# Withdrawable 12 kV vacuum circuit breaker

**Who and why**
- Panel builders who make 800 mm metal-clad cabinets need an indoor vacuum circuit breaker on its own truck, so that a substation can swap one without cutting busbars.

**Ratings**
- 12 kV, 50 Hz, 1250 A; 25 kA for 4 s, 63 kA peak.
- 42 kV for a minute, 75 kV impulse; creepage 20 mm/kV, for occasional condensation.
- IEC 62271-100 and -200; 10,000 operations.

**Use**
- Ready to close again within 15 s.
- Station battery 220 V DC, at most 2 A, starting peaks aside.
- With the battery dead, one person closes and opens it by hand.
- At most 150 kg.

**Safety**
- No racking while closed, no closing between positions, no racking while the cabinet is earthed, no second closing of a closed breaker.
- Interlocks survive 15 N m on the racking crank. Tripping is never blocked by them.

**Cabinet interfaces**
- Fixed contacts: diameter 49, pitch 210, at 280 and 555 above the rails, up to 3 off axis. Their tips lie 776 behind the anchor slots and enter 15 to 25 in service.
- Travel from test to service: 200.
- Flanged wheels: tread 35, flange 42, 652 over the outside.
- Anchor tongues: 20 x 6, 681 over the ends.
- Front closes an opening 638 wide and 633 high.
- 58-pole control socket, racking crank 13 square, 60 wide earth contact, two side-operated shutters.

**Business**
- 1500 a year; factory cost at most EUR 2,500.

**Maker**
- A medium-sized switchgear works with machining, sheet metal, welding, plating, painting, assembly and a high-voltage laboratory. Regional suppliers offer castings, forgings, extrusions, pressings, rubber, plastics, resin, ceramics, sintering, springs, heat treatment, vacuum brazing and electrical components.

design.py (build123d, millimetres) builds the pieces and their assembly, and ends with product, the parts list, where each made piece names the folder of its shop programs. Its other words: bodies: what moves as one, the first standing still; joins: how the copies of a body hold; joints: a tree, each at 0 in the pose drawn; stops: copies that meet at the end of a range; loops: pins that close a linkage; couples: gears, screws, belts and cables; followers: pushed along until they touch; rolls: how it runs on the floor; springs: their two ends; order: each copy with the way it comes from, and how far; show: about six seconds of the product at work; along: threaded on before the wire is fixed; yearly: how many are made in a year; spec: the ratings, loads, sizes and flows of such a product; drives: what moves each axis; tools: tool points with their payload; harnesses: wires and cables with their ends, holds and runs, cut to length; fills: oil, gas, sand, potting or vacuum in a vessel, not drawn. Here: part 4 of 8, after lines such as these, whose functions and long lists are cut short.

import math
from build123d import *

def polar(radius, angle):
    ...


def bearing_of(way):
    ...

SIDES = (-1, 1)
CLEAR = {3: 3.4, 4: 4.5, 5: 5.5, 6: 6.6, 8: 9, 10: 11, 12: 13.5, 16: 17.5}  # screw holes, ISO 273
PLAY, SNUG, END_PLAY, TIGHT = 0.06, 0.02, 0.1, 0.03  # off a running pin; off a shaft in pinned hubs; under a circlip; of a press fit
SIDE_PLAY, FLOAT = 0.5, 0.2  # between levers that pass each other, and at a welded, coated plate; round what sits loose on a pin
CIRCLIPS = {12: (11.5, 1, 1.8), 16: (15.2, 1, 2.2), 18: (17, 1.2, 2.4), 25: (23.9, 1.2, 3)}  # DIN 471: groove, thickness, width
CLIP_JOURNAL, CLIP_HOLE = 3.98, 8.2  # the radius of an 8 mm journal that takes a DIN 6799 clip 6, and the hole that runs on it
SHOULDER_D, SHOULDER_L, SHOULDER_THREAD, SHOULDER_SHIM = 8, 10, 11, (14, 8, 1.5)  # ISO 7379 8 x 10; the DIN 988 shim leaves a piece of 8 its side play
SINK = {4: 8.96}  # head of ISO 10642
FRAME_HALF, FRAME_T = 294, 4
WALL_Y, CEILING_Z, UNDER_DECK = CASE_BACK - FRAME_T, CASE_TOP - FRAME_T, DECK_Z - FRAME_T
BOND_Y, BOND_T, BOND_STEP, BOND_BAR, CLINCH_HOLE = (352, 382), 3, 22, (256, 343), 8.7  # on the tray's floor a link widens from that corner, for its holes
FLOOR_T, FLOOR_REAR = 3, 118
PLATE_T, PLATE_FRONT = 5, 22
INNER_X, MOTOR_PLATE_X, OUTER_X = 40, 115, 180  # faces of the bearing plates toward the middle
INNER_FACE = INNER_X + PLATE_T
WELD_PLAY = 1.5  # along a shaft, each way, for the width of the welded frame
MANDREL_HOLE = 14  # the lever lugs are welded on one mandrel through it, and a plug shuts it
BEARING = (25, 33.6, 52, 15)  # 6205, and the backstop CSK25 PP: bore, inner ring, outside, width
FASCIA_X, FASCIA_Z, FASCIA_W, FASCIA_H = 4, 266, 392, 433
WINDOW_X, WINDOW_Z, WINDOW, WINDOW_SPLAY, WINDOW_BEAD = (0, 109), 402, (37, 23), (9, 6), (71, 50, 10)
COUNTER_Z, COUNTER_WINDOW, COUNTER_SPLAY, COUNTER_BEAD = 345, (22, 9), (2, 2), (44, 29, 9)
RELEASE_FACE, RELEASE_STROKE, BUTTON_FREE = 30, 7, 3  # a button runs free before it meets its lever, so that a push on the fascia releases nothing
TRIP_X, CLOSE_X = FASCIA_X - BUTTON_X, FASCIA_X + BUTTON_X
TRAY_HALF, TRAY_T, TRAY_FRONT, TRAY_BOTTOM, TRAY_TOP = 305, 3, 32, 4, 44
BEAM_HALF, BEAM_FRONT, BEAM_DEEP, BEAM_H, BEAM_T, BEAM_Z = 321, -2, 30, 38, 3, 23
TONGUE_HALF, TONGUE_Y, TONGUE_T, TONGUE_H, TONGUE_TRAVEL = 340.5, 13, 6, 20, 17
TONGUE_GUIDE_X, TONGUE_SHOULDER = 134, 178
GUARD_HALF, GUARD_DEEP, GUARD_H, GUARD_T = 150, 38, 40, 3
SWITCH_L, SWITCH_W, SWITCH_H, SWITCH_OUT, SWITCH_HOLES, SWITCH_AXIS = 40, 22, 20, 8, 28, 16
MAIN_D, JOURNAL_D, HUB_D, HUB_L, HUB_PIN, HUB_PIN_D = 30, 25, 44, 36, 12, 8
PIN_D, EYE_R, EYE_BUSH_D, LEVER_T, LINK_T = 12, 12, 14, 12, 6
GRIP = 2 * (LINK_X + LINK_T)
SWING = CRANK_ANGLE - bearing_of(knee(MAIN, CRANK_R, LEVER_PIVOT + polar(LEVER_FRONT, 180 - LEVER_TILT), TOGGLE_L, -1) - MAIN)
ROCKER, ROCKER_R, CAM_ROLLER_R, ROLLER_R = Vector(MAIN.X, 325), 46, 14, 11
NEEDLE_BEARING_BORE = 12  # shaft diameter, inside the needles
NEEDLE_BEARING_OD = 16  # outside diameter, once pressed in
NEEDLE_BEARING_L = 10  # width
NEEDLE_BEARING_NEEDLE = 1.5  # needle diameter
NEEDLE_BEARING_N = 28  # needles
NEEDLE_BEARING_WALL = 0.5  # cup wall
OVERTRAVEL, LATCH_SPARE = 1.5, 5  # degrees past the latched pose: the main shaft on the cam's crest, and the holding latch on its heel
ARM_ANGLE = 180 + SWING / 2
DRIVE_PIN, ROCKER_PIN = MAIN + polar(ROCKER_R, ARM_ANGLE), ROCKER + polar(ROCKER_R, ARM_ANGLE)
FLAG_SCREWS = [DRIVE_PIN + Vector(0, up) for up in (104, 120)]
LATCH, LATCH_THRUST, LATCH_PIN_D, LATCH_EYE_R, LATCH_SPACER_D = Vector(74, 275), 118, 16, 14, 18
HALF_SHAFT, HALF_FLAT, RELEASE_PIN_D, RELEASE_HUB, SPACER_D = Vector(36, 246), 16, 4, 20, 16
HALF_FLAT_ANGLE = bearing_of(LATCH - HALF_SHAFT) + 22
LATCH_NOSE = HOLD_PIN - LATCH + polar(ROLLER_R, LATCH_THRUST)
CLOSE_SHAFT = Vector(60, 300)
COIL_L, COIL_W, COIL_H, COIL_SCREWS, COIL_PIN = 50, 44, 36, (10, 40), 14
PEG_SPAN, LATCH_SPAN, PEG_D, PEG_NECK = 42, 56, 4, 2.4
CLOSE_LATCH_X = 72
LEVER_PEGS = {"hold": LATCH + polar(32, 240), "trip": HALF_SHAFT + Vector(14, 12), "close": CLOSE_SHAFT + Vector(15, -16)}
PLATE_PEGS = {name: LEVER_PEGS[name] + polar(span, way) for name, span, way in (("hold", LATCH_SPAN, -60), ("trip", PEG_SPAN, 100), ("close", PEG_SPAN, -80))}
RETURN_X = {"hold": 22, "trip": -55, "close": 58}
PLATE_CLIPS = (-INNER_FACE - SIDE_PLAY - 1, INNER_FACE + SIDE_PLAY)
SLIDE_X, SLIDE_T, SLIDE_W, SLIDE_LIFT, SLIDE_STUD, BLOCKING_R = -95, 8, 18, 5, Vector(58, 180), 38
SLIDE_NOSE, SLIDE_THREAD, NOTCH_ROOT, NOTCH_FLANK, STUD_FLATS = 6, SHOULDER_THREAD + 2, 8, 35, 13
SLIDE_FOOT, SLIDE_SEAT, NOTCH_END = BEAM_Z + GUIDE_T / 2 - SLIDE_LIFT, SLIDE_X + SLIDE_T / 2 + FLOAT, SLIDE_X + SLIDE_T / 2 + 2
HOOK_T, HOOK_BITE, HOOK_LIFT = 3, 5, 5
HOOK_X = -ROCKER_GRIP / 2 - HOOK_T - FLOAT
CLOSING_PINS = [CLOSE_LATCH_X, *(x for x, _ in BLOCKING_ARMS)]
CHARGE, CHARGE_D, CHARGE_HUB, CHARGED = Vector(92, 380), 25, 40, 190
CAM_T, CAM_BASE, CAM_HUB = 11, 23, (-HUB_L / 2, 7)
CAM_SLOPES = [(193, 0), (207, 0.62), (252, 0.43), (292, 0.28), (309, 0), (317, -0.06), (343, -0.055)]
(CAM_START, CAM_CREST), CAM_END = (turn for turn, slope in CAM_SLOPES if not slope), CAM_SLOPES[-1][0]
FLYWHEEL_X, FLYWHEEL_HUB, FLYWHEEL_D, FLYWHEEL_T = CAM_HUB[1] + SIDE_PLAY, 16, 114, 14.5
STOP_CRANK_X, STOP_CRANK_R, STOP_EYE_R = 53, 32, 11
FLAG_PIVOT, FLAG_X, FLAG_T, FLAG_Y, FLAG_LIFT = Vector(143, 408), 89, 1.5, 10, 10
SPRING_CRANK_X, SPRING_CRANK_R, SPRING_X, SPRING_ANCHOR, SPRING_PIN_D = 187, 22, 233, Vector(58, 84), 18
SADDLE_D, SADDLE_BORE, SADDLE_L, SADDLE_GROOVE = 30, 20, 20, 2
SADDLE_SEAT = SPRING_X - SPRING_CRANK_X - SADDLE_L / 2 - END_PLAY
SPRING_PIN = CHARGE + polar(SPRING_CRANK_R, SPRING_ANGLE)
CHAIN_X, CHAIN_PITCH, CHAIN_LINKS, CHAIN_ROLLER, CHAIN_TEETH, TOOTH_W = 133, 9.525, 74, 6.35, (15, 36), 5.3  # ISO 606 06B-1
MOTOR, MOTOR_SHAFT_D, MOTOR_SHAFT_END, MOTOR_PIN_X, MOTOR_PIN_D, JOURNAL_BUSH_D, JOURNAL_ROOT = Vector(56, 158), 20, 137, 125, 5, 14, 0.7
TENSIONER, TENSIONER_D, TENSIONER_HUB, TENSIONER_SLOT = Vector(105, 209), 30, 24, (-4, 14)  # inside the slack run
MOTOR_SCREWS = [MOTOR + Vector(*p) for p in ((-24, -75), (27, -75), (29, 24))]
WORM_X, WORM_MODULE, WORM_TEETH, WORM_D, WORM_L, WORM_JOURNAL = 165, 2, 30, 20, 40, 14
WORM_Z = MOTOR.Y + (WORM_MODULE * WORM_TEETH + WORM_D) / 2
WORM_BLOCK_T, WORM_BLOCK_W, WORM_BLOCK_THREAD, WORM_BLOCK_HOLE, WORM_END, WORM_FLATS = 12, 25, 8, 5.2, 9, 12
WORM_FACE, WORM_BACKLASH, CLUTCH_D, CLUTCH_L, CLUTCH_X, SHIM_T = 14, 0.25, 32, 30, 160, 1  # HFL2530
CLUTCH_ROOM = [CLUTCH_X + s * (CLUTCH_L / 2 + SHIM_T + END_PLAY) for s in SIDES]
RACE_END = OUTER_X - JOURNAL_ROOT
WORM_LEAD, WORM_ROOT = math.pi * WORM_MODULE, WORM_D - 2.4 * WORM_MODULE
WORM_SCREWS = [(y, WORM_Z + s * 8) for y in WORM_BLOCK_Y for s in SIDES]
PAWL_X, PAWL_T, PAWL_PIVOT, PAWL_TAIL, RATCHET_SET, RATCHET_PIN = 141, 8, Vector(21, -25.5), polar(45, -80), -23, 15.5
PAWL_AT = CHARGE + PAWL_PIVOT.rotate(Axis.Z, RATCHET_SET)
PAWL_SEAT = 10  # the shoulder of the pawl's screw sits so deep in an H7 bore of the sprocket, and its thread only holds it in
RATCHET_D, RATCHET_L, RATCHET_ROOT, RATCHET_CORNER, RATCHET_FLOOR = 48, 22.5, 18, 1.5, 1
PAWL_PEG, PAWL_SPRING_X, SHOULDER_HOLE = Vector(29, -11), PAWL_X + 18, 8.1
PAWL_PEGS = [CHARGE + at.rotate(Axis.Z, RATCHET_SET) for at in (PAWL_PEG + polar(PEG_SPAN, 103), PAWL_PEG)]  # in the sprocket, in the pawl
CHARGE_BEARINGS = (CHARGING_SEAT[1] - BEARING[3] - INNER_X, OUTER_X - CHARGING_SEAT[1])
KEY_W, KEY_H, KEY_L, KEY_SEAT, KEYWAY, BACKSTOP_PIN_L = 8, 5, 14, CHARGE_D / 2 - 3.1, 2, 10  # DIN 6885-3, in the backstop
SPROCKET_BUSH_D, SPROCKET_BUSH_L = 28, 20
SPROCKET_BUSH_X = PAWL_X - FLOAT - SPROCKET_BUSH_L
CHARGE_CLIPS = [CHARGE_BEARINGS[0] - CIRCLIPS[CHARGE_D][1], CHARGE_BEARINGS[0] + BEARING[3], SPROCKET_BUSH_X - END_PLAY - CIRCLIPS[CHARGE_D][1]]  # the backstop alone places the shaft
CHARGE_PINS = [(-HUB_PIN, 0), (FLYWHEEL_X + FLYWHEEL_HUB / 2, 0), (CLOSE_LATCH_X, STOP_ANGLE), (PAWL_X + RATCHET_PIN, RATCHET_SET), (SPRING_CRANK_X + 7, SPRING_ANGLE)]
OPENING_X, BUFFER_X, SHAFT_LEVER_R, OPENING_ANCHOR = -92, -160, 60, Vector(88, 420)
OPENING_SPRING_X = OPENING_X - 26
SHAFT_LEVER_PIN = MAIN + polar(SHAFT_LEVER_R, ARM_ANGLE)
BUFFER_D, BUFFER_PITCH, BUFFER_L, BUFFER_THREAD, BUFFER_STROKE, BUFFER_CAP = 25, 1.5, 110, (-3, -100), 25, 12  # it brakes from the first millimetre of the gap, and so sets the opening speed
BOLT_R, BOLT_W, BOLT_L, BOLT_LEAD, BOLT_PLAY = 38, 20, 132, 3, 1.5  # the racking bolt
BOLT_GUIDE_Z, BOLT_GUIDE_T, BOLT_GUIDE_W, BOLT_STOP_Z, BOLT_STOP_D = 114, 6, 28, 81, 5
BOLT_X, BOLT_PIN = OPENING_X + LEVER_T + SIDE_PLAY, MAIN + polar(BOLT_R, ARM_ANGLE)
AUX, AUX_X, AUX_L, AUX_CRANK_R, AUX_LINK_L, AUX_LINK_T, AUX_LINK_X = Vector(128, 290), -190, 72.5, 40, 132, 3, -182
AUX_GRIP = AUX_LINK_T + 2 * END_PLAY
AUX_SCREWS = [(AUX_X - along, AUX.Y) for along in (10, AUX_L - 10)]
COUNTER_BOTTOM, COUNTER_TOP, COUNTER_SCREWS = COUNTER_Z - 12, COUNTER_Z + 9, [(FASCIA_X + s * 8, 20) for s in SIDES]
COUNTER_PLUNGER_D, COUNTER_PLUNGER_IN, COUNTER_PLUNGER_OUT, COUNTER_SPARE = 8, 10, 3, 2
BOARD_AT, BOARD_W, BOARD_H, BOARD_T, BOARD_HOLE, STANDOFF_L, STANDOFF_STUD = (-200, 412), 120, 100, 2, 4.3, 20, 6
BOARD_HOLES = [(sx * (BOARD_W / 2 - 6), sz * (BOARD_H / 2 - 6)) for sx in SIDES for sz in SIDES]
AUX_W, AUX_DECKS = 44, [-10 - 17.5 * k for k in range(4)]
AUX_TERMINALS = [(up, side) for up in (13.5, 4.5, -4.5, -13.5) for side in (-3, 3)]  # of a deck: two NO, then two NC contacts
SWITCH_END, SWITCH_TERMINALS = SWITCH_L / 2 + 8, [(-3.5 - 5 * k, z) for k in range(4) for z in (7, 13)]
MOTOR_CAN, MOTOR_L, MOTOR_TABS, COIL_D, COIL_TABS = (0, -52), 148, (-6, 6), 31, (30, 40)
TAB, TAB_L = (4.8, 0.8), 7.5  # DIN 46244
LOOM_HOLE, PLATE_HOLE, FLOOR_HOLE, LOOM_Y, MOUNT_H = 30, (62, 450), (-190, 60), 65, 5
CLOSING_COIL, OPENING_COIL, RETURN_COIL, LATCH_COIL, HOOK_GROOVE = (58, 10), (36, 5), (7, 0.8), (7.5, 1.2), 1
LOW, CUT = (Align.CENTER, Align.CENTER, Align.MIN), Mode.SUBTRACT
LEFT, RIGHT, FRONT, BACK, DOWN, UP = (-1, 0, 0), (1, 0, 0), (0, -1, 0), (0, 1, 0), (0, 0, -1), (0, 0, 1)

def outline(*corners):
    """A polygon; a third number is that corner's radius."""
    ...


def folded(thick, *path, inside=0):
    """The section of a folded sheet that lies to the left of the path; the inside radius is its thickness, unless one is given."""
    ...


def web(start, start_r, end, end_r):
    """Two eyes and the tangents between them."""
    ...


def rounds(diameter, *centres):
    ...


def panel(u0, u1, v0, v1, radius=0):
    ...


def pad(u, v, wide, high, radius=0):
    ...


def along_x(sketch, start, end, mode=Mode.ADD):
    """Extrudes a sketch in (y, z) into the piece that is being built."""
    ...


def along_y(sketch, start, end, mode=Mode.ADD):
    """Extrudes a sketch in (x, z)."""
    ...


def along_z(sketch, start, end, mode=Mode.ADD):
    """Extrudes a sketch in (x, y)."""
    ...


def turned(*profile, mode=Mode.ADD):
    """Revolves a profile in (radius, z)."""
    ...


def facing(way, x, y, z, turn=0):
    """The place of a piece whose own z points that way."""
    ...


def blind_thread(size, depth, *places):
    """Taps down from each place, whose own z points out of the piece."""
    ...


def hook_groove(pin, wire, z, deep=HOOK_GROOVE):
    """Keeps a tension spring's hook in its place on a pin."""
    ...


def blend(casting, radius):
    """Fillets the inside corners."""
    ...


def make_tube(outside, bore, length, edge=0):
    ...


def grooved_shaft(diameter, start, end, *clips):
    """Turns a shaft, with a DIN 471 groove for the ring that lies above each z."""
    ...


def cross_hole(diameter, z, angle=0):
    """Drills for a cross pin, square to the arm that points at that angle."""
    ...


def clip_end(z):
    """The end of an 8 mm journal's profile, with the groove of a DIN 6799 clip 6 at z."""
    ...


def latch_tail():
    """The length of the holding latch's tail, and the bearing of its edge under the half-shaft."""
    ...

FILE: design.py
def make_holding_latch(stock=0):
    """The roller presses its nose aside, but for the tail that lies under the half-shaft. In the overtravel its heel meets the closing shaft,
    so late that the half-shaft has turned over the tail before the latch bounces back."""
    (tail, edge), stop = latch_tail(), CLOSE_SHAFT - LATCH
    heel, unground = stop.rotate(Axis.Z, -LATCH_SPARE).X + (PIN_D - PLAY) / 2, math.degrees(stock / tail)
    with BuildPart() as latch:
        with BuildSketch() as plan:
            with BuildLine():
                rim = CenterArc((0, 0), tail, edge - unground, 18 + unground)
                Polyline(rim @ 1, LATCH_NOSE + polar(7, LATCH_THRUST + 90), LATCH_NOSE + polar(2, LATCH_THRUST - 90), (19, -25), (9, 3), (heel + 6, stop.Y + 3), (heel, stop.Y + 3), (heel, 3), (0, 0), rim @ 0)
            make_face()
            Circle(LATCH_EYE_R)
            fillet([corner for corner in plan.vertices() if math.isclose(Vector(corner).length, LATCH_EYE_R)], 1)
        extrude(amount=LEVER_T / 2, both=True)
        Hole(LATCH_PIN_D / 2)
        along_z(rounds(PEG_D, LEVER_PEGS["hold"] - LATCH), -LEVER_T, LEVER_T, CUT)
        along_z(rounds(16, (0, -32)), -LEVER_T, LEVER_T, CUT)  # lightens it
    return latch.part


def make_latch_spacer():
    return make_tube(LATCH_SPACER_D, LATCH_PIN_D + 0.25, INNER_X - LEVER_T / 2 - SIDE_PLAY)


def make_hook_spacer():
    return make_tube(SPACER_D, PIN_D + FLOAT, INNER_X + HOOK_X - FLOAT)


def half_shaft_blank():
    with BuildPart() as blank:
        grooved_shaft(PIN_D - PLAY, TRIP_X - 7, INNER_FACE + 4, *PLATE_CLIPS)
    return blank.part


def make_half_shaft():
    with BuildPart() as shaft:
        add(half_shaft_blank())
        along_z(Rot(0, 0, HALF_FLAT_ANGLE) * panel(0, PIN_D, -PIN_D, PIN_D), -HALF_FLAT / 2, HALF_FLAT / 2, CUT)
        cross_hole(RELEASE_PIN_D, TRIP_X, 90)
    return shaft.part


def make_closing_shaft(pins=CLOSING_PINS):
    with BuildPart() as shaft:
        grooved_shaft(PIN_D - PLAY, SLIDE_X - 7, CLOSE_LATCH_X + 7, *PLATE_CLIPS)
        for x in pins:
            cross_hole(RELEASE_PIN_D, x, 90)
    return shaft.part


def make_release_lever(shape, peg):
    with BuildPart() as lever:
        for sketch in (shape, rounds(RELEASE_HUB), web((0, 0), 6, peg, 5)):
            along_z(sketch, -LEVER_T / 2, LEVER_T / 2)
        Hole(PIN_D / 2)
        along_z(rounds(PEG_D, peg), -LEVER_T, LEVER_T, CUT)
        cross_hole(RELEASE_PIN_D, 0, 90)
    return lever.part


def make_trip_lever():
    face = RELEASE_FACE - HALF_SHAFT.X
    return make_release_lever(outline((face, 26, 1), (face, -6), (2.5, -26, 1), (6, -26, 1), (6, 6), (face + 3.5, 26, 1)), LEVER_PEGS["trip"] - HALF_SHAFT)


def make_closing_latch(stock=0):
    """Its tip is an arc about the shaft, so that letting go doesn't lift the roller; it holds for the first 5 degrees."""
    face, top = RELEASE_FACE - CLOSE_SHAFT.X, CHARGE.Y - ROLLER_R - CLOSE_SHAFT.Y + stock
    arms = outline((6, top + 1), (-6, top + 1), (-8, 0), (face, -22, 2), (face, -41, 1), (face + 8, -41, 2), (face + 10, -27, 4), (3, -5), (3, 25))
    return make_release_lever(arms & rounds(2 * top), LEVER_PEGS["close"] - CLOSE_SHAFT)


def make_interlock_slide():
    """Between the test and the service position the guide bar lifts it, and its head bars the closing shaft."""
    y, half, top = SLIDE_STUD.X, SLIDE_W / 2, CLOSE_SHAFT.Y - BLOCKING_R - 1
    apex = SLIDE_FOOT - SLIDE_NOSE * (math.sqrt(2) - 1)
    with BuildPart() as slide:
        along_z(outline((y, apex, SLIDE_NOSE), (y + half, apex + half), (y + half, top, 2), (y - 1, top, 0.5), (y - 1, top - 12, 3), (y - half, top - 20, 3), (y - half, apex + half)), -SLIDE_T / 2, SLIDE_T / 2)
        for radius, mode in ((11, Mode.ADD), (4.1, CUT)):
            along_z(web(SLIDE_STUD, radius, SLIDE_STUD - Vector(0, SLIDE_LIFT + 0.4), radius), -SLIDE_T / 2, SLIDE_T / 2, mode)
    return slide.part


def make_racking_bolt():
    """A pin of the opening lever pushes it down: before the contacts meet it stands square in the guide bar, and holds the truck against the crank.
    Only its own spring lifts it, so the breaker trips even while the crank pinches it."""
    half, top = BOLT_W / 2, BOLT_PIN.Y - PIN_D / 2
    tip = top - BOLT_L
    with BuildPart() as bolt:
        along_z(outline((-half, top, 2), (-half, tip + BOLT_LEAD), (BOLT_LEAD - half, tip), (half - BOLT_LEAD, tip), (half, tip + BOLT_LEAD), (half, top, 2)), -LEVER_T / 2, LEVER_T / 2)
        along_z(rounds(BOLT_STOP_D, (0, BOLT_STOP_Z)), -LEVER_T, LEVER_T, CUT)
    return bolt.part


def make_blocking_arm():
    face = SLIDE_STUD.X - 1.5 - CLOSE_SHAFT.X
    with BuildPart() as arm:
        along_z(outline((-9, 0), (face - 9, -BLOCKING_R), (face, -BLOCKING_R), (face, -28, 5), (8, 0)) & rounds(2 * BLOCKING_R), -LEVER_T / 2, LEVER_T / 2)
        Cylinder(RELEASE_HUB / 2, LEVER_T)
        Hole(PIN_D / 2)
        cross_hole(RELEASE_PIN_D, 0, 90)
    return arm.part


def make_closing_hook():
    """Its weight drops it over an arm of the closing shaft, against a second closing stroke; the rocker's pin lifts it as the breaker opens."""
    face, throat, arch = 2 * CLOSE_SHAFT.X - SLIDE_STUD.X + 1, CLOSE_SHAFT.Y + BLOCKING_R - 0.15, 2 * ROCKER.Y - ROCKER_PIN.Y + 8 - HOOK_LIFT
    with BuildPart() as hook:
        along_z(outline((face - 13, throat - HOOK_BITE, 2), (face, throat - HOOK_BITE), (face, throat), (face + 12, throat, 5), (face + 22, arch, 5), (ROCKER.X - 32, arch, 8), ROCKER - Vector(5, 5),
                        ROCKER + Vector(5, 5), (ROCKER.X - 26, arch + 11, 15), (face + 18, arch + 11, 15), (face - 13, throat + 6, 6)), 0, HOOK_T)
        along_z(rounds(22, ROCKER), 0, HOOK_T)
        along_z(rounds(PIN_D, ROCKER), 0, HOOK_T, CUT)
    return hook.part


# ---------------------------------------------------------------- charging gear


def charging_blank():
    with BuildPart() as blank:
        grooved_shaft(CHARGE_D - SNUG, CHARGE_CLIPS[0] - 1.8, SPRING_CRANK_X + 13.5, *CHARGE_CLIPS)
    return blank.part


def make_charging_shaft():
    key = CHARGE_BEARINGS[0]
    with BuildPart() as shaft:
        add(charging_blank())
        along_y(web((0, key - KEY_L), KEY_W / 2, (0, key + KEY_L + FLOAT), KEY_W / 2), KEY_SEAT, CHARGE_D, CUT)
        for x, angle in CHARGE_PINS:
            cross_hole(HUB_PIN_D, x, angle)
    return shaft.part


def cam_lift(turn):
    """The main shaft's angle when the cam has turned so far; 0 is the latched pose."""

    def risen(to):
        parts = [(min(max(to - a, 0), b - a), first, (second - first) / (b - a)) for (a, first), (b, second) in zip(CAM_SLOPES, CAM_SLOPES[1:])]
        return sum(run * (slope + change * run / 2) for run, slope, change in parts)

    return (SWING + OVERTRAVEL) * risen(turn) / risen(CAM_CREST) - SWING


def roller_on_cam(turn):
    """The roller's centre as the cam sees it."""
    return (ROCKER + polar(ROCKER_R, ARM_ANGLE + cam_lift(turn)) - CHARGE).rotate(Axis.Z, -turn)


def cam_flank(off=0):
    """Rise and let-down, that far outside the cam."""

    def at(turn):
        return roller_on_cam(turn) + polar(CAM_ROLLER_R - off, bearing_of(roller_on_cam(turn) - roller_on_cam(turn - 0.01)) - 90)

    with BuildLine(mode=Mode.PRIVATE) as flank:
        Spline(*[at(turn) for turn in range(CAM_START, CAM_END + 1, 3)])
    return flank.wire()


def cam_body(stock=0):
    flank = cam_flank(stock)
    with BuildPart() as cam:
        with BuildSketch():
            with BuildLine():
                add(flank)
                Polyline(flank @ 1, (0, 0), flank @ 0)
            make_face()
            Circle(CAM_BASE)
            add(web(roller_on_cam(0), CAM_ROLLER_R + 1.5, roller_on_cam(360), CAM_ROLLER_R + 1.5), mode=CUT)  # the roller's way as the breaker opens
        extrude(amount=CAM_T / 2, both=True)
        along_z(rounds(CHARGE_HUB), *CAM_HUB)
        blend(cam, 1)
    return cam.part


def make_cam():
    body = cam_body()
    with BuildPart() as cam:
        add(body)
        Hole(CHARGE_D / 2)
        cross_hole(HUB_PIN_D, -HUB_PIN)
    return cam.part


def make_flywheel():
    """Carries the cam through the wipe, and holds it near its crest for the 5 ms that the holding latch and the half-shaft need."""
    bore, hub, rim, end = CHARGE_D / 2, CHARGE_HUB / 2, FLYWHEEL_D / 2, FLYWHEEL_HUB + FLYWHEEL_T
    with BuildPart() as wheel:
        turned((bore + 0.5, 0), (hub - 0.5, 0), (hub, 0.5), (hub, FLYWHEEL_HUB, 1), (rim - 1, FLYWHEEL_HUB), (rim, FLYWHEEL_HUB + 1), (rim, end - 1), (rim - 1, end), (bore + 0.5, end), (bore, end - 0.5), (bore, 0.5))
        cross_hole(HUB_PIN_D, FLYWHEEL_HUB / 2)
    return wheel.part


def stop_crank_body():
    lobe = FLAG_X - STOP_CRANK_X
    with BuildPart() as crank:
        Cylinder(CHARGE_HUB / 2, lobe + 6, align=LOW)
        along_z(web((0, 0), CHARGE_HUB / 2 + 1.2, (STOP_CRANK_R, 0), STOP_EYE_R), 0, LEVER_T)
        blend(crank, 1)
        along_z(web((0, 0), CHARGE_HUB / 2 - 1, (0, 8 - CHARGE_HUB / 2 - FLAG_LIFT), 8), lobe - 4, lobe + 6)
    return crank.part


def make_stop_crank():
    """Its roller rests on the closing latch, its arm presses the motor's switch and its lobe lifts the flag."""
    with BuildPart() as crank:
        add(stop_crank_body())
        along_z(rounds(PIN_D, (STOP_CRANK_R, 0)), 0, LEVER_T, CUT)
        Hole(CHARGE_D / 2)
        cross_hole(HUB_PIN_D, CLOSE_LATCH_X - STOP_CRANK_X)
    return crank.part

def spring_crank_body():
    """Without its pin."""
    with BuildPart() as crank:
        along_z(web((0, 0), CHARGE_HUB / 2, (SPRING_CRANK_R, 0), 15), 0, 15)
        along_z(rounds(SPRING_PIN_D + 4, (SPRING_CRANK_R, 0)), 15, SADDLE_SEAT)
        blend(crank, 3)
        along_z(rounds(31), CHARGE_BEARINGS[1] + BEARING[3] + WELD_PLAY - SPRING_CRANK_X, 0)
        blend(crank, 1)
    return crank.part


def spring_crank_pin():
    ring = SADDLE_SEAT + SADDLE_L + 2 * END_PLAY
    with BuildPart() as pin:
        grooved_shaft(SPRING_PIN_D - PLAY, SADDLE_SEAT - 1, ring + 4, ring)
    return pin.part


def make_spring_crank():
    with BuildPart() as crank:
        add([spring_crank_body(), Pos(SPRING_CRANK_R, 0) * spring_crank_pin()])
        Hole(CHARGE_D / 2)
        cross_hole(HUB_PIN_D, CHARGE_PINS[-1][0] - SPRING_CRANK_X)
    return crank.part


def make_spring_saddle():
    """The closing spring's hook lies in its groove, and the crank pin turns in its bush."""
    with BuildPart() as saddle:
        add(make_tube(SADDLE_D, SADDLE_BORE, SADDLE_L, 0.5))
        hook_groove(SADDLE_D, CLOSING_COIL[1], SADDLE_L / 2, SADDLE_GROOVE)
    return saddle.part


def chain_pins():
    """The chain's pins: from the drive sprocket up the taut run, round the pawl sprocket and back over the tensioner."""
    small, large = (CHAIN_PITCH / 2 / math.sin(math.pi / teeth) for teeth in CHAIN_TEETH)
    wheels = [(MOTOR, small), (CHARGE, large), (TENSIONER, (TENSIONER_D + CHAIN_ROLLER) / 2)]
    runs = [(*first, *second) for first, second in zip(wheels, wheels[1:] + wheels[:1])]
    sides = [bearing_of(b - a) + 90 + math.degrees(math.asin((b_r - a_r) / (b - a).length)) for a, a_r, b, b_r in runs]
    pins, laid = [], 0
    for (a, a_r, b, b_r), meets, leaves in zip(runs, sides, sides[1:] + sides[:1]):
        start, step = a + polar(a_r, meets), 2 * math.degrees(math.asin(CHAIN_PITCH / 2 / b_r))
        straight = laid + (b + polar(b_r, meets) - start).length / CHAIN_PITCH
        wrapped = straight + (meets - leaves) % 360 / step
        for k in range(len(pins), min(math.ceil(wrapped), CHAIN_LINKS)):
            pins.append(start + polar((k - laid) * CHAIN_PITCH, meets - 90) if k < straight else b + polar(b_r, meets - (k - straight) * step))
        laid = wrapped
    return pins


def sprocket_rollers():
    """A roller on the small and one on the large sprocket, each from its sprocket's centre."""
    pins = chain_pins()
    return [pins[0] - MOTOR, pins[30] - CHARGE]


def sprocket_rim(roller, z):
    """The turned section of the teeth; their sides taper, to lead the chain in."""
    half, tip = TOOTH_W / 2, roller.length + 2.5
    return (tip - 4, z - half), (tip, z - half + 1), (tip, z + half - 1), (tip - 4, z + half)


def tooth_gap(roller):
    seat = 0.505 * CHAIN_ROLLER
    return web(roller, seat, roller + roller.normalized() * 7, seat + 3)


def make_sprocket(blank, teeth, roller, z):
    with BuildPart() as sprocket:
        add(blank)
        for k in range(teeth):
            along_z(Rot(0, 0, 360 * k / teeth) * tooth_gap(roller), z - TOOTH_W, z + TOOTH_W, CUT)
    return sprocket.part


def make_chain():
    pins = chain_pins()
    pairs = list(zip(pins, pins[1:] + pins[:1]))
    with BuildPart() as chain:
        along_z(rounds(CHAIN_ROLLER, *pins), -2.86, 2.86)
        along_z(rounds(3.28, *pins), -6.75, 6.75)
        for links, inside, outside in ((pairs[::2], 2.86, 4.2), (pairs[1::2], 4.2, 5.4)):
            plates = Sketch([web(a, 4.1, b, 4.1).face() for a, b in links])
            for s in SIDES:
                along_z(plates, s * inside, s * outside)
    return chain.part


def make_chain_tensioner():
    """Clamped in a slot of the motor plate, which lies on z = 0; the chain's rollers run over its rim."""
    hub, rim, middle = TENSIONER_HUB / 2, TENSIONER_D / 2, CHAIN_X - MOTOR_PLATE_X - PLATE_T
    near, far = middle - TOOTH_W / 2, middle + TOOTH_W / 2
    with BuildPart() as tensioner:
        turned((4, 0), (hub, 0), (hub, near), (rim - 0.5, near), (rim, near + 0.5), (rim, far - 0.5), (rim - 0.5, far), (4, far))  # M8
    return tensioner.part


def drive_sprocket_blank(stock=0):
    """With that stock on the journal."""
    mouth, floor, seat, bore, journal, end = MOTOR_PLATE_X + 3, MOTOR_SHAFT_END + 2, CLUTCH_ROOM[0], MOTOR_SHAFT_D / 2, (PIN_D - PLAY) / 2 + stock, OUTER_X + PLATE_T
    with BuildPart() as blank:
        grooved_shaft(CHARGE_D - SNUG / 2, seat - 1, RACE_END, seat + 0.05, CLUTCH_ROOM[1])
        turned((bore + 0.5, mouth), (15.5, mouth), (16, mouth + 0.5), (16, CHAIN_X - TOOTH_W / 2, 1), *sprocket_rim(sprocket_rollers()[0], CHAIN_X), (16, CHAIN_X + TOOTH_W / 2, 1), (16, seat),
               (bore, seat), (bore, RACE_END), (journal, RACE_END, JOURNAL_ROOT - stock), (journal, end - 0.5 - stock), (journal - 0.5 - stock, end), (0, end), (0, floor), (bore, floor, 0.8), (bore, mouth + 0.5))
    return blank.part


def make_drive_sprocket():
    """Its z is the product's x. It is pinned on the motor's shaft and overruns the worm wheel's roller clutch."""
    with BuildPart() as sprocket:
        add(make_sprocket(drive_sprocket_blank(), CHAIN_TEETH[0], sprocket_rollers()[0], CHAIN_X))
        cross_hole(MOTOR_PIN_D, MOTOR_PIN_X, 90)
    return sprocket.part


def pawl_sprocket_blank():
    back, face, bore, hub = SPROCKET_BUSH_X - CHAIN_X, PAWL_X - CHAIN_X - FLOAT, SPROCKET_BUSH_D / 2, 40
    with BuildPart() as blank:
        turned((bore + 0.5, back), (hub - 0.5, back), (hub, back + 0.5), (hub, -TOOTH_W / 2, 2), *sprocket_rim(sprocket_rollers()[1], 0), (hub, TOOTH_W / 2), (hub, face), (bore, face), (bore, back + 1))
    return blank.part


def make_pawl_sprocket():
    """Runs free on the charging shaft; z = 0 is the chain's plane."""
    back, face = SPROCKET_BUSH_X - CHAIN_X, PAWL_X - CHAIN_X - FLOAT
    with BuildPart() as sprocket:
        add(make_sprocket(pawl_sprocket_blank(), CHAIN_TEETH[1], sprocket_rollers()[1], 0))
        along_z(rounds(SHOULDER_D, PAWL_AT - CHARGE), face - PAWL_SEAT, face, CUT)
        along_z(rounds(6, PAWL_AT - CHARGE), back, face, CUT)  # M6
        along_z(rounds(PEG_D, PAWL_PEGS[0] - CHARGE), back, face, CUT)
    return sprocket.part


def make_ratchet():
    bore, rim, hub, high = CHARGE_D / 2, RATCHET_D / 2, CHARGE_HUB / 2, PAWL_T + SIDE_PLAY + RATCHET_FLOOR
    with BuildPart() as gap:
        along_z(panel(RATCHET_ROOT, RATCHET_D, -rim, 0, RATCHET_CORNER), 0, high)
        fillet(gap.edges().group_by(Axis.Z)[-1], RATCHET_FLOOR)
    with BuildPart() as ratchet:
        turned((bore + 0.5, 0), (rim, 0), (rim, PAWL_T), (hub, PAWL_T, 0.8), (hub, RATCHET_L - 0.5), (hub - 0.5, RATCHET_L), (bore + 0.5, RATCHET_L), (bore, RATCHET_L - 0.5), (bore, 0.5))
        add(gap.part, mode=CUT)
        cross_hole(HUB_PIN_D, RATCHET_PIN)
    return ratchet.part


def make_pawl():
    """Drawn about the ratchet's axis. The release pin meets its tail just past dead centre."""
    with BuildPart() as pawl:
        along_z(outline((RATCHET_ROOT, -RATCHET_CORNER - 0.1), (RATCHET_ROOT + 1.6, 1), (25, 1), (30, PAWL_PEG.Y), (25, PAWL_PIVOT.Y), (RATCHET_ROOT + 0.6, PAWL_PIVOT.Y)) & rounds(-2 * PAWL_PIVOT.Y - 0.1, PAWL_PIVOT), 0, PAWL_T)
        along_z(web(PAWL_PIVOT, 7.5, PAWL_TAIL, 3), 0, PAWL_T)
        along_z(web(PAWL_PIVOT, 7, PAWL_PEG, 4.5), 0, PAWL_T)
        along_z(rounds(PEG_D, PAWL_PEG), 0, PAWL_T, CUT)
        along_z(rounds(SHOULDER_HOLE, PAWL_PIVOT), 0, PAWL_T, CUT)
    return pawl.part


def worm_blank():
    near, far, half, journal, tip = WORM_END - MOTOR.X, WORM_L / 2 + WORM_BLOCK_T + 1, WORM_L / 2, (WORM_JOURNAL - PLAY) / 2, WORM_D / 2 + WORM_MODULE
    with BuildPart() as blank:
        turned((2, near), (journal - 1, near), (journal, near + 1), (journal, -half), (tip - 1, -half), (tip, 1 - half), (tip, half - 1), (tip - 1, half), (journal, half), (journal, far - 0.5), (journal - 0.5, far),
               (2, far), (0, far - 2), (0, near + 2))
    return blank.part


def make_worm():
    """Single start, right-handed; its end with two flats takes the charging crank."""
    near, root, mouth, slope = WORM_END - MOTOR.X, WORM_ROOT / 2, WORM_D / 2 + WORM_MODULE + 0.5, math.tan(math.radians(20))
    section = outline(*[(r, s * (WORM_LEAD / 4 + (r - WORM_D / 2) * slope)) for r, s in ((root, -1), (mouth, -1), (mouth, 1), (root, 1))])
    with BuildPart() as groove:
        with BuildLine() as path:
            Helix(WORM_LEAD, WORM_LEAD, WORM_D / 2)
        sweep(Plane.XZ * section, path.line, is_frenet=True)
    with BuildPart() as worm:
        add(worm_blank())
        for k in range(-4, 4):
            add(Pos(0, 0, k * WORM_LEAD) * groove.part, mode=CUT)
        for s in SIDES:
            along_z(panel(s * WORM_FLATS / 2, s * 8, -8, 8), near, near + WORM_FLATS, CUT)
    return worm.part


def make_worm_wheel():  # helical teeth at the worm's lead angle
    pitch, wide, backlash = WORM_MODULE * WORM_TEETH / 2, WORM_FACE, WORM_BACKLASH
    base, twist = pitch * math.cos(math.radians(20)), math.degrees(wide * WORM_MODULE / WORM_D / pitch)
    radii = [base + (pitch + WORM_MODULE - base) * k / 4 for k in range(5)]

    def involute(radius):
        angle = math.acos(base / radius)
        return math.tan(angle) - angle

    def flank(tooth, side):
        half = [math.degrees((math.pi * WORM_MODULE / 2 - backlash) / 2 / pitch + involute(pitch) - involute(r)) for r in radii]
        return [polar(r, tooth * 360 / WORM_TEETH - twist / 2 + side * a) for r, a in zip([pitch - 1.25 * WORM_MODULE] + radii, half[:1] + half)]

    with BuildSketch(Plane.XY.offset(-wide / 2)) as teeth:
        with BuildLine():
            for k in range(WORM_TEETH):
                rising, falling = flank(k, -1), flank(k, 1)
                for points in (rising, falling):
                    Line(*points[:2])
                    Spline(*points[1:])
                Line(rising[-1], falling[-1])
                Line(falling[0], flank(k + 1, -1)[0])
        make_face()
    with BuildPart() as wheel:
        add(Solid.extrude_linear_with_rotation(teeth.sketch.face(), (0, 0, -wide / 2), (0, 0, wide), twist))
        with Locations((0, 0, CLUTCH_X - WORM_X)):
            Cylinder(HUB_D / 2, CLUTCH_L)
        Hole((CLUTCH_D - TIGHT) / 2)
    return wheel.part


def make_worm_block():
    reach = OUTER_X - WORM_X
    with BuildPart() as block:
        along_y(panel(-WORM_BLOCK_T, reach, -WORM_BLOCK_W / 2, WORM_BLOCK_W / 2) - rounds(WORM_JOURNAL), -WORM_BLOCK_T / 2, WORM_BLOCK_T / 2)
        blind_thread(5, WORM_BLOCK_THREAD, *[facing(RIGHT, reach, 0, z - WORM_Z) for _, z in WORM_SCREWS[:2]])
    return block.part


# ---------------------------------------------------------------- flags and controls


def make_position_flag():
    """Screwed to a drive link."""
    x, face, bottom = -GRIP / 2 - FLAG_T, FLAG_Y, COUNTER_TOP + COUNTER_PLUNGER_OUT
    with BuildPart() as flag:
        along_y(panel(x + 3, FASCIA_X + 22, bottom, WINDOW_Z + 18, 2), face, face + FLAG_T)
        along_y(panel(FASCIA_X - 22, FASCIA_X, 388, WINDOW_Z + 18, 2), face, face + FLAG_T)
        along_z(folded(FLAG_T, (x, 20), (x, face), (x + 6, face)), 369, 385)
        along_x(outline((93, 244, 3), (106, 244, 3), (106, 280, 5), (84, 300, 5), (84, 310, 5), (26, 385, 5), (20, 385), (20, 369), (70, 306, 5), (70, 293, 5), (93, 274, 5)), x, x + FLAG_T)
        along_x(rounds(CLEAR[4], *FLAG_SCREWS), x, x + FLAG_T, CUT)
    return flag.part


def make_charge_flag():
    low = CHARGE.Y + CHARGE_HUB / 2
    high = 2 * FLAG_PIVOT.Y - low
    with BuildPart() as flag:
        along_y(panel(FLAG_X + 3, FLAG_X + 47, WINDOW_Z - 42, high + 3, 2), FLAG_Y, FLAG_Y + FLAG_T)
        along_z(folded(FLAG_T, (FLAG_X, FLAG_PIVOT.X), (FLAG_X, FLAG_Y), (FLAG_X + 6, FLAG_Y)), low, high)
        along_x(rounds(high - low, FLAG_PIVOT), FLAG_X, FLAG_X + FLAG_T)
        along_x(rounds(CLIP_HOLE, FLAG_PIVOT), FLAG_X, FLAG_X + FLAG_T, CUT)
    return flag.part


def stud_end():
    """The profile of an M8 x 1 thread for an inner plate, with its relief."""
    return *shank(8, PLATE_T + 1)[:-1], (4, -1.3), (3.2, -1.3), (3.2, 0)


def make_flag_stud():
    reach = FLAG_X - INNER_FACE
    with BuildPart() as stud:
        along_z(hexagon(STUD_FLATS), 0, reach - END_PLAY)
        turned(*stud_end(), (CLIP_JOURNAL, 0), *clip_end(reach + FLAG_T + END_PLAY))
    return stud.part


def make_slide_stud():
    reach = -SLIDE_SEAT - INNER_FACE
    with BuildPart() as stud:
        along_z(hexagon(STUD_FLATS), 0, reach)
        turned(*stud_end(), (0, 0))
        blind_thread(6, SLIDE_THREAD, Pos(0, 0, reach))
    return stud.part


def make_counter_shelf():
    with BuildPart() as shelf:
        along_z(outline((FASCIA_X - 14, 6, 2), (INNER_X, 6, 2), (INNER_X, 44), (FASCIA_X - 14, 30, 2)), -FLOOR_T, 0)
        along_z(rounds(CLEAR[4], *COUNTER_SCREWS), -FLOOR_T, 0, CUT)
    return shelf.part


def make_counter():
    wide, high = COUNTER_WINDOW
    with BuildPart() as counter:
        along_y(panel(FASCIA_X - 15, FASCIA_X + 15, COUNTER_BOTTOM, COUNTER_TOP, 1), -2, 30)
        along_y(pad(FASCIA_X, COUNTER_Z, wide, high), -2, 3, CUT)
        for k in range(5):  # number drums
            along_x(rounds(14, (5.5, COUNTER_Z)), FASCIA_X - 10 + 4 * k, FASCIA_X - 6.8 + 4 * k)
        along_z(rounds(COUNTER_PLUNGER_D + 0.1, (FASCIA_X, FLAG_Y)), COUNTER_TOP - COUNTER_PLUNGER_IN - COUNTER_SPARE, COUNTER_TOP, CUT)
        along_z(rounds(4, *COUNTER_SCREWS), COUNTER_BOTTOM, COUNTER_BOTTOM + 8, CUT)
    return counter.part


def make_counter_plunger():
    with BuildPart() as plunger:
        along_z(rounds(COUNTER_PLUNGER_D), -COUNTER_PLUNGER_IN, COUNTER_PLUNGER_OUT)
    return plunger.part


def make_control_board():  # rectifiers, anti-pump relay and terminals
    with BuildPart() as board:
        along_z(pad(0, 0, BOARD_W, BOARD_H) - rounds(BOARD_HOLE, *BOARD_HOLES), 0, BOARD_T)
    return board.part


# ---------------------------------------------------------------- bought units


def make_motor_case():
    """About the output shaft, with the mounting face on z = 0."""
    with BuildPart() as case:
        along_z(panel(-33, 37, -85, 32, 8), -40, 0)
        along_z(rounds(62, MOTOR_CAN), 8 - MOTOR_L, -40)
        along_z(rounds(30, MOTOR_CAN), -MOTOR_L, 8 - MOTOR_L)
        for x in MOTOR_TABS:
            along_z(Pos(MOTOR_CAN) * pad(x, 0, *TAB), -MOTOR_L - TAB_L, -MOTOR_L)
        along_z(rounds(MOTOR_SHAFT_D + 0.1), -30, 0, CUT)
        along_z(rounds(6, *[at - MOTOR for at in MOTOR_SCREWS]), -14, 0, CUT)
    return case.part


def make_motor_shaft():
    with BuildPart() as shaft:
        along_z(rounds(MOTOR_SHAFT_D), -30, MOTOR_SHAFT_END - MOTOR_PLATE_X)
        cross_hole(MOTOR_PIN_D, MOTOR_PIN_X - MOTOR_PLATE_X, 90)
    return shaft.part


def make_coil_frame():
    """The pin comes out at x = 0, toward -x; it can be screwed on by either side."""
    with BuildPart() as frame:
        along_y(panel(0, COIL_L, -COIL_W / 2, COIL_W / 2, 3) - panel(4, COIL_L - 4, 6 - COIL_W / 2, COIL_W / 2 - 6), -COIL_H / 2, COIL_H / 2)
        along_x(rounds(COIL_D), 4, COIL_L - 4)
        for x in COIL_TABS:
            along_y(pad(x, 0, *TAB), 0, COIL_D / 2 + TAB_L)
        along_x(rounds(6.1), 0, COIL_L, CUT)
        for s in SIDES:
            along_z(rounds(4, *[(x, 0) for x in COIL_SCREWS]), s * (COIL_W / 2 - 6), s * COIL_W / 2, CUT)
    return frame.part


def make_coil_plunger():
    with BuildPart() as plunger:
        turned((0, -COIL_PIN), (3, -COIL_PIN, 2.5), (3, -1.5), (5, -1.5), (5, 0), (3, 0), (3, COIL_L + RELEASE_STROKE), (9, COIL_L + RELEASE_STROKE), (9, COIL_L + 13), (0, COIL_L + 13))
    return plunger.part


def make_switch_case():
    """Stands on z = 0; the plunger comes out at x = 0."""
    holes = [(-SWITCH_W / 2, s * SWITCH_HOLES / 2) for s in SIDES]
    with BuildPart() as case:
        along_z(panel(-SWITCH_W, 0, -SWITCH_L / 2, SWITCH_END, 1) - rounds(CLEAR[4], *holes), 0, SWITCH_H)
        along_y(rounds(3.4, *SWITCH_TERMINALS), SWITCH_L / 2, SWITCH_END, CUT)
        along_z(rounds(8, *holes), SWITCH_AXIS, SWITCH_H, CUT)
        along_x(rounds(6.1, (0, SWITCH_AXIS)), -12, 0, CUT)
    return case.part


def make_switch_plunger():
    with BuildPart() as plunger:
        turned((0, -8), (3, -8), (3, SWITCH_OUT, 2.5), (0, SWITCH_OUT))
    return plunger.part


def make_auxiliary_case():
    """Four decks along -z, on a foot toward +x."""
    with BuildPart() as case:
        along_z(panel(-18, WALL_Y - AUX.X, -15, 15, 2), -AUX_L, 0)
        for z in AUX_DECKS:
            along_z(pad(0, 0, AUX_W, 46, 6), z - 7, z + 7)
            along_x(Pos(0, z) * rounds(3.4, *AUX_TERMINALS), -AUX_W / 2, 8 - AUX_W / 2, CUT)
        along_z(rounds(10.1), -30, 0, CUT)
        along_x(rounds(6, *[(0, x - AUX_X) for x, _ in AUX_SCREWS]), 16, WALL_Y - AUX.X, CUT)
    return case.part


def make_auxiliary_rotor():
    seat = AUX_LINK_X - AUX_X - AUX_GRIP / 2
    with BuildPart() as rotor:
        along_z(rounds(10), -30, 2)
        along_z(web((0, 0), 10, (AUX_CRANK_R, 0), 7), 2, seat)
        revolve(Plane.XZ * Pos(AUX_CRANK_R, 0) * outline((0, seat), (CLIP_JOURNAL, seat), *clip_end(seat + AUX_GRIP)), Axis((AUX_CRANK_R, 0, 0), UP))
    return rotor.part


def make_buffer_body():
    crest, root, (start, end) = BUFFER_D / 2, BUFFER_D / 2 - BUFFER_PITCH, BUFFER_THREAD
    with BuildPart() as body:
        turned((4.1, 0), (root, 0), (root, start), (crest, start), (crest, end), (root, end), (root, -BUFFER_L), (0, -BUFFER_L), (0, -43), (4.1, -43))
        for s in SIDES:  # spanner flats
            along_z(panel(-crest, crest, s * 9.25, s * crest), -BUFFER_L, 7.5 - BUFFER_L, CUT)
    return body.part


def make_buffer_rod():
    tip = BUFFER_STROKE + BUFFER_CAP
    with BuildPart() as rod:
        turned((0, -16), (4, -16), (4, tip - 9), (9.5, tip - 9), (9.5, tip - 2.7), (6.8, tip), (0, tip))
    return rod.part


# ---------------------------------------------------------------- standard parts


def hexagon(flats):
    with BuildSketch() as sketch:
        RegularPolygon(flats / 2, 6, major_radius=False)
    return sketch.sketch


def hexagon_head(flats, high):
    along_z(hexagon(flats), 0, high)
    turned((0, 0), (flats / 2, 0), (0.6 * flats, 0.06 * flats), (0.6 * flats, high - 0.06 * flats), (flats / 2, high), (0, high), mode=Mode.INTERSECT)


def shank(d, length):
    return (0, -length), (0.4 * d, -length), (d / 2, 0.1 * d - length), (d / 2, 0)


def make_socket_screw(d, length):  # ISO 4762
    head, key = {4: (7, 3), 5: (8.5, 4), 6: (10, 5), 8: (13, 6), 10: (16, 8), 12: (18, 10), 16: (24, 14)}[d]
    with BuildPart() as screw:
        turned(*shank(d, length), (head / 2, 0), (head / 2, 0.9 * d), (head / 2 - 0.1 * d, d), (0, d))
        along_z(hexagon(key), 0.45 * d, d, CUT)
    return screw.part


def make_countersunk_screw(d, length):  # ISO 10642
    key = {4: 2.5}[d]
    with BuildPart() as screw:
        turned(*shank(d, length)[:-1], (d / 2, (d - SINK[d]) / 2), (SINK[d] / 2, 0), (0, 0))
        along_z(hexagon(key), -0.6 * key, 0, CUT)
    return screw.part


def make_button_screw(d, length):  # ISO 7380
    radius, high, key = {4: (3.8, 2.2, 2.5), 6: (5.25, 3.3, 4)}[d]
    with BuildPart() as screw:
        turned(*shank(d, length), (radius, 0), (radius, 0.15 * high), (0.9 * radius, 0.4 * high), (0.45 * radius, high), (0, high))
        along_z(hexagon(key), 0.4 * high, high, CUT)
    return screw.part


def make_set_screw(d, length):  # ISO 4026
    with BuildPart() as screw:
        turned(*shank(d, length), (0, 0))
        along_z(hexagon(d / 2), -0.78 * d, 0, CUT)
    return screw.part


def make_clinch_nut():  # M6
    with BuildPart() as nut:
        turned((3, -0.9), (CLINCH_HOLE / 2, -0.9), (CLINCH_HOLE / 2, 0), (5.5, 0), (5.5, 4), (3, 4))
    return nut.part


def make_clinch_stud(d, length):
    with BuildPart() as stud:
        turned((0, 0), (d / 2, 0), (d / 2, length - 0.6), (d / 2 - 0.6, length), (0, length))
    return stud.part


def make_hex_bolt(d, length):  # ISO 4017
    with BuildPart() as bolt:
        hexagon_head(*{4: (7, 2.8), 5: (8, 3.5), 6: (10, 4)}[d])
        turned(*shank(d, length), (0, 0))
    return bolt.part


def make_nut(d, flats, high):
    with BuildPart() as nut:
        hexagon_head(flats, high)
        Hole(d / 2)
    return nut.part


def make_tapping_screw():
    with BuildPart() as screw:
        turned((0, -6.5), (0.3, -6.5), (1.45, -4.2), (1.45, 0), (2.75, 0), (2.75, 1.4), (1.8, 2.4), (0, 2.4))
    return screw.part


def make_shoulder_screw(length):  # ISO 7379
    with BuildPart() as screw:
        turned(*shank(6, SHOULDER_THREAD), (SHOULDER_D / 2, 0), (SHOULDER_D / 2, length), (6.5, length), (6.5, length + 5.5), (0, length + 5.5))
        along_z(hexagon(4), length + 2.5, length + 5.5, CUT)
    return screw.part


def make_rivet():
    grip = GUARD_T + BEAM_T
    with BuildPart() as rivet:
        turned((1, 1.3), (4, 0.4), (4, 0), (2, 0), (2, -grip), (2.8, -grip), (2.8, -grip - 2), (1, -grip - 3))
    return rivet.part


def make_standoff():
    with BuildPart() as standoff:
        along_z(Rot(0, 0, 30) * hexagon(7), 0, STANDOFF_L)
        turned(*shank(4, STANDOFF_STUD), (0, 0))
        along_z(rounds(4), STANDOFF_L - 8, STANDOFF_L, CUT)
    return standoff.part


def make_spring_pin(d, length):  # ISO 8752, about its middle
    with BuildPart() as pin:
        along_z(rounds(d) - rounds(0.6 * d) - panel(0, d, -0.05 * d, 0.05 * d), -length / 2, length / 2)
    return pin.part


def make_peg(length):  # DIN 1469, about its neck
    radius = PEG_D / 2
    with BuildPart() as peg:
        turned((0, -2.1), (radius, -2.1, 0.5), (radius, -0.7), (PEG_NECK / 2, -0.7, 0.6), (PEG_NECK / 2, 0.7, 0.6), (radius, 0.7), (radius, length - 2.1, 0.5), (0, length - 2.1))
    return peg.part


def bearing_rings(bore, inner, outside, wide):
    return make_tube(inner, bore, wide), make_tube(outside, inner + 2 * FLOAT, wide)


def backstop_rings():
    """Its sprags hold the charging shaft where the closing stroke runs out, so that the cam can't swing back over its roller."""
    bore, land, outside, wide = BEARING
    with BuildPart() as inner:
        along_z(rounds(land) - rounds(bore) - panel(-KEY_W / 2, KEY_W / 2, 0, bore / 2 + KEYWAY), 0, wide)
    with BuildPart() as outer:
        along_z(rounds(outside) - rounds(land + 2 * FLOAT) - panel(-outside, KEYWAY - outside / 2, -KEY_W / 2, KEY_W / 2), 0, wide)
    return inner.part, outer.part


def make_key():
    with BuildPart() as key:
        along_z(panel(-KEY_W / 2, KEY_W / 2, KEY_SEAT, KEY_SEAT + KEY_H), 0, KEY_L)
    return key.part


def make_needle_bearing_cup():
    with BuildPart() as cup:
        Cylinder(NEEDLE_BEARING_OD / 2, NEEDLE_BEARING_L)
        fillet(cup.edges().filter_by(GeomType.CIRCLE), 0.8 * NEEDLE_BEARING_WALL)  # drawn and rolled over
        Cylinder(NEEDLE_BEARING_OD / 2 - NEEDLE_BEARING_WALL, NEEDLE_BEARING_L - 2 * NEEDLE_BEARING_WALL, mode=Mode.SUBTRACT)
        Cylinder(NEEDLE_BEARING_BORE / 2 + 0.2 * NEEDLE_BEARING_NEEDLE, NEEDLE_BEARING_L, mode=Mode.SUBTRACT)  # the lips keep the needles in
    return Pos(0, 0, NEEDLE_BEARING_L / 2) * cup.part


def make_needle_bearing_needles():
    middle, room = (NEEDLE_BEARING_BORE + NEEDLE_BEARING_NEEDLE) / 2, NEEDLE_BEARING_L - 2 * NEEDLE_BEARING_WALL
    with BuildPart() as needles:
        Cylinder(middle + 0.25 * NEEDLE_BEARING_NEEDLE, room - 0.2)  # the full set of needles is one ring
        Cylinder(middle - 0.2 * NEEDLE_BEARING_NEEDLE, room, mode=Mode.SUBTRACT)
        with PolarLocations(middle, NEEDLE_BEARING_N):
            Cylinder(NEEDLE_BEARING_NEEDLE / 2 - 0.01, room - 0.4 * NEEDLE_BEARING_NEEDLE - 0.6)
    return Pos(0, 0, NEEDLE_BEARING_L / 2) * needles.part


def make_tie_mount():
    """The bundle lies along x, on its bridge."""
    with BuildPart() as mount:
        along_z(pad(0, 0, 25, 25, 3), 0, 1.8)
        along_x(panel(-4, 4, 0, MOUNT_H), -5, 5)
        along_y(panel(-2.8, 2.8, 1.8, 3.6), -4, 4, CUT)
    return mount.part


def make_grommet(wall):
    hole = LOOM_HOLE / 2
    bore, lip = hole - 3, hole + 2
    with BuildPart() as grommet:
        turned((bore, -2.5, 1.5), (lip, -2.5, 1.5), (lip, 0), (hole, 0), (hole, wall), (lip, wall), (lip, wall + 2.5, 1.5), (bore, wall + 2.5, 1.5))
    return grommet.part


def make_blanking_plug():
    """z = 0 is the side plate's outer face."""
    neck, low = MANDREL_HOLE / 2, -FRAME_T - 3
    with BuildPart() as plug:
        turned((0, 1.2), (neck + 1.25, 1.2, 1), (neck + 1.25, 0), (neck, 0), (neck, -FRAME_T), (neck + 0.25, -FRAME_T - 0.5), (neck - 0.5, low), (neck - 1.2, low), (neck - 1.2, 0), (0, 0))
    return plug.part


def make_dowel(d, length):  # ISO 2338
    with BuildPart() as pin:
        turned((0, 0), (0.4 * d, 0), (d / 2, 0.1 * d), (d / 2, length - 0.1 * d), (0.4 * d, length), (0, length))
    return pin.part


def make_circlip(shaft):  # DIN 471
    groove, thick, wide = CIRCLIPS[shaft]
    with BuildPart() as ring:
        along_z(rounds(groove + 1.6 * wide, (0, 0.2 * wide)), 0, thick)
        along_z(panel(-5, 5, -groove / 2 - 1.4 * wide, 0, 1.5), 0, thick)
        for opening in (rounds(groove), panel(-1.6, 1.6, -shaft, 0), rounds(1.6, *[(s * 3.3, -groove / 2 - 0.6 * wide) for s in SIDES])):
            along_z(opening, 0, thick, CUT)
    return ring.part


def make_bore_circlip():  # DIN 472, 52
    with BuildPart() as ring:
        along_z(rounds(55) - rounds(47.4, (0, -0.9)) - panel(-3.8, 3.8, -30, 0), 0, 2)
    return ring.part


def make_e_clip():  # DIN 6799, 6
    with BuildPart() as clip:
        along_z(rounds(12) - rounds(6) - panel(0, 6, -2.6, 2.6), 0, 0.7)
    return clip.part


# ---------------------------------------------------------------- springs, their coils drawn as plain tubes


def hooked(x, start, end, reach, end_reach=0):
    """The two ends of a tension spring that hangs between two pins; the middle of its wire lies that far behind each."""
    way = (end - start).normalized()
    return [(x, p.X, p.Y) for p in (start - way * reach, end + way * (end_reach or reach))]


CLOSING_REACH, OPENING_REACH, RETURN_REACH = (SPRING_PIN_D + CLOSING_COIL[1]) / 2 - HOOK_GROOVE, (PIN_D + OPENING_COIL[1]) / 2 - HOOK_GROOVE, (PEG_NECK + RETURN_COIL[1]) / 2
SADDLE_REACH = (SADDLE_D + CLOSING_COIL[1]) / 2 - SADDLE_GROOVE
CLOSING_SPRING = hooked(SPRING_X, SPRING_ANCHOR, SPRING_PIN, CLOSING_REACH, SADDLE_REACH)
OPENING_SPRING = hooked(OPENING_SPRING_X, OPENING_ANCHOR, SHAFT_LEVER_PIN, OPENING_REACH)
LATCH_SPRING = hooked(RETURN_X["hold"], PLATE_PEGS["hold"], LEVER_PEGS["hold"], (PEG_NECK + LATCH_COIL[1]) / 2)
RETURN_SPRINGS = [hooked(RETURN_X[name], PLATE_PEGS[name], LEVER_PEGS[name], RETURN_REACH) for name in ("trip", "close")] + [hooked(PAWL_SPRING_X, *PAWL_PEGS, RETURN_REACH)]
CLOSING_PULL = hooked(SPRING_X, SPRING_ANCHOR, SPRING_PIN, CLOSING_REACH + SADDLE_REACH)[0], (SPRING_X, SPRING_PIN.X, SPRING_PIN.Y)  # its length, laid off from the crank pin, on which its hook turns
TONGUE_SPRINGS = [[(s * x, TONGUE_Y + TONGUE_T / 2, BEAM_Z) for x in (TONGUE_GUIDE_X + TRAY_T / 2, TONGUE_SHOULDER)] for s in SIDES]
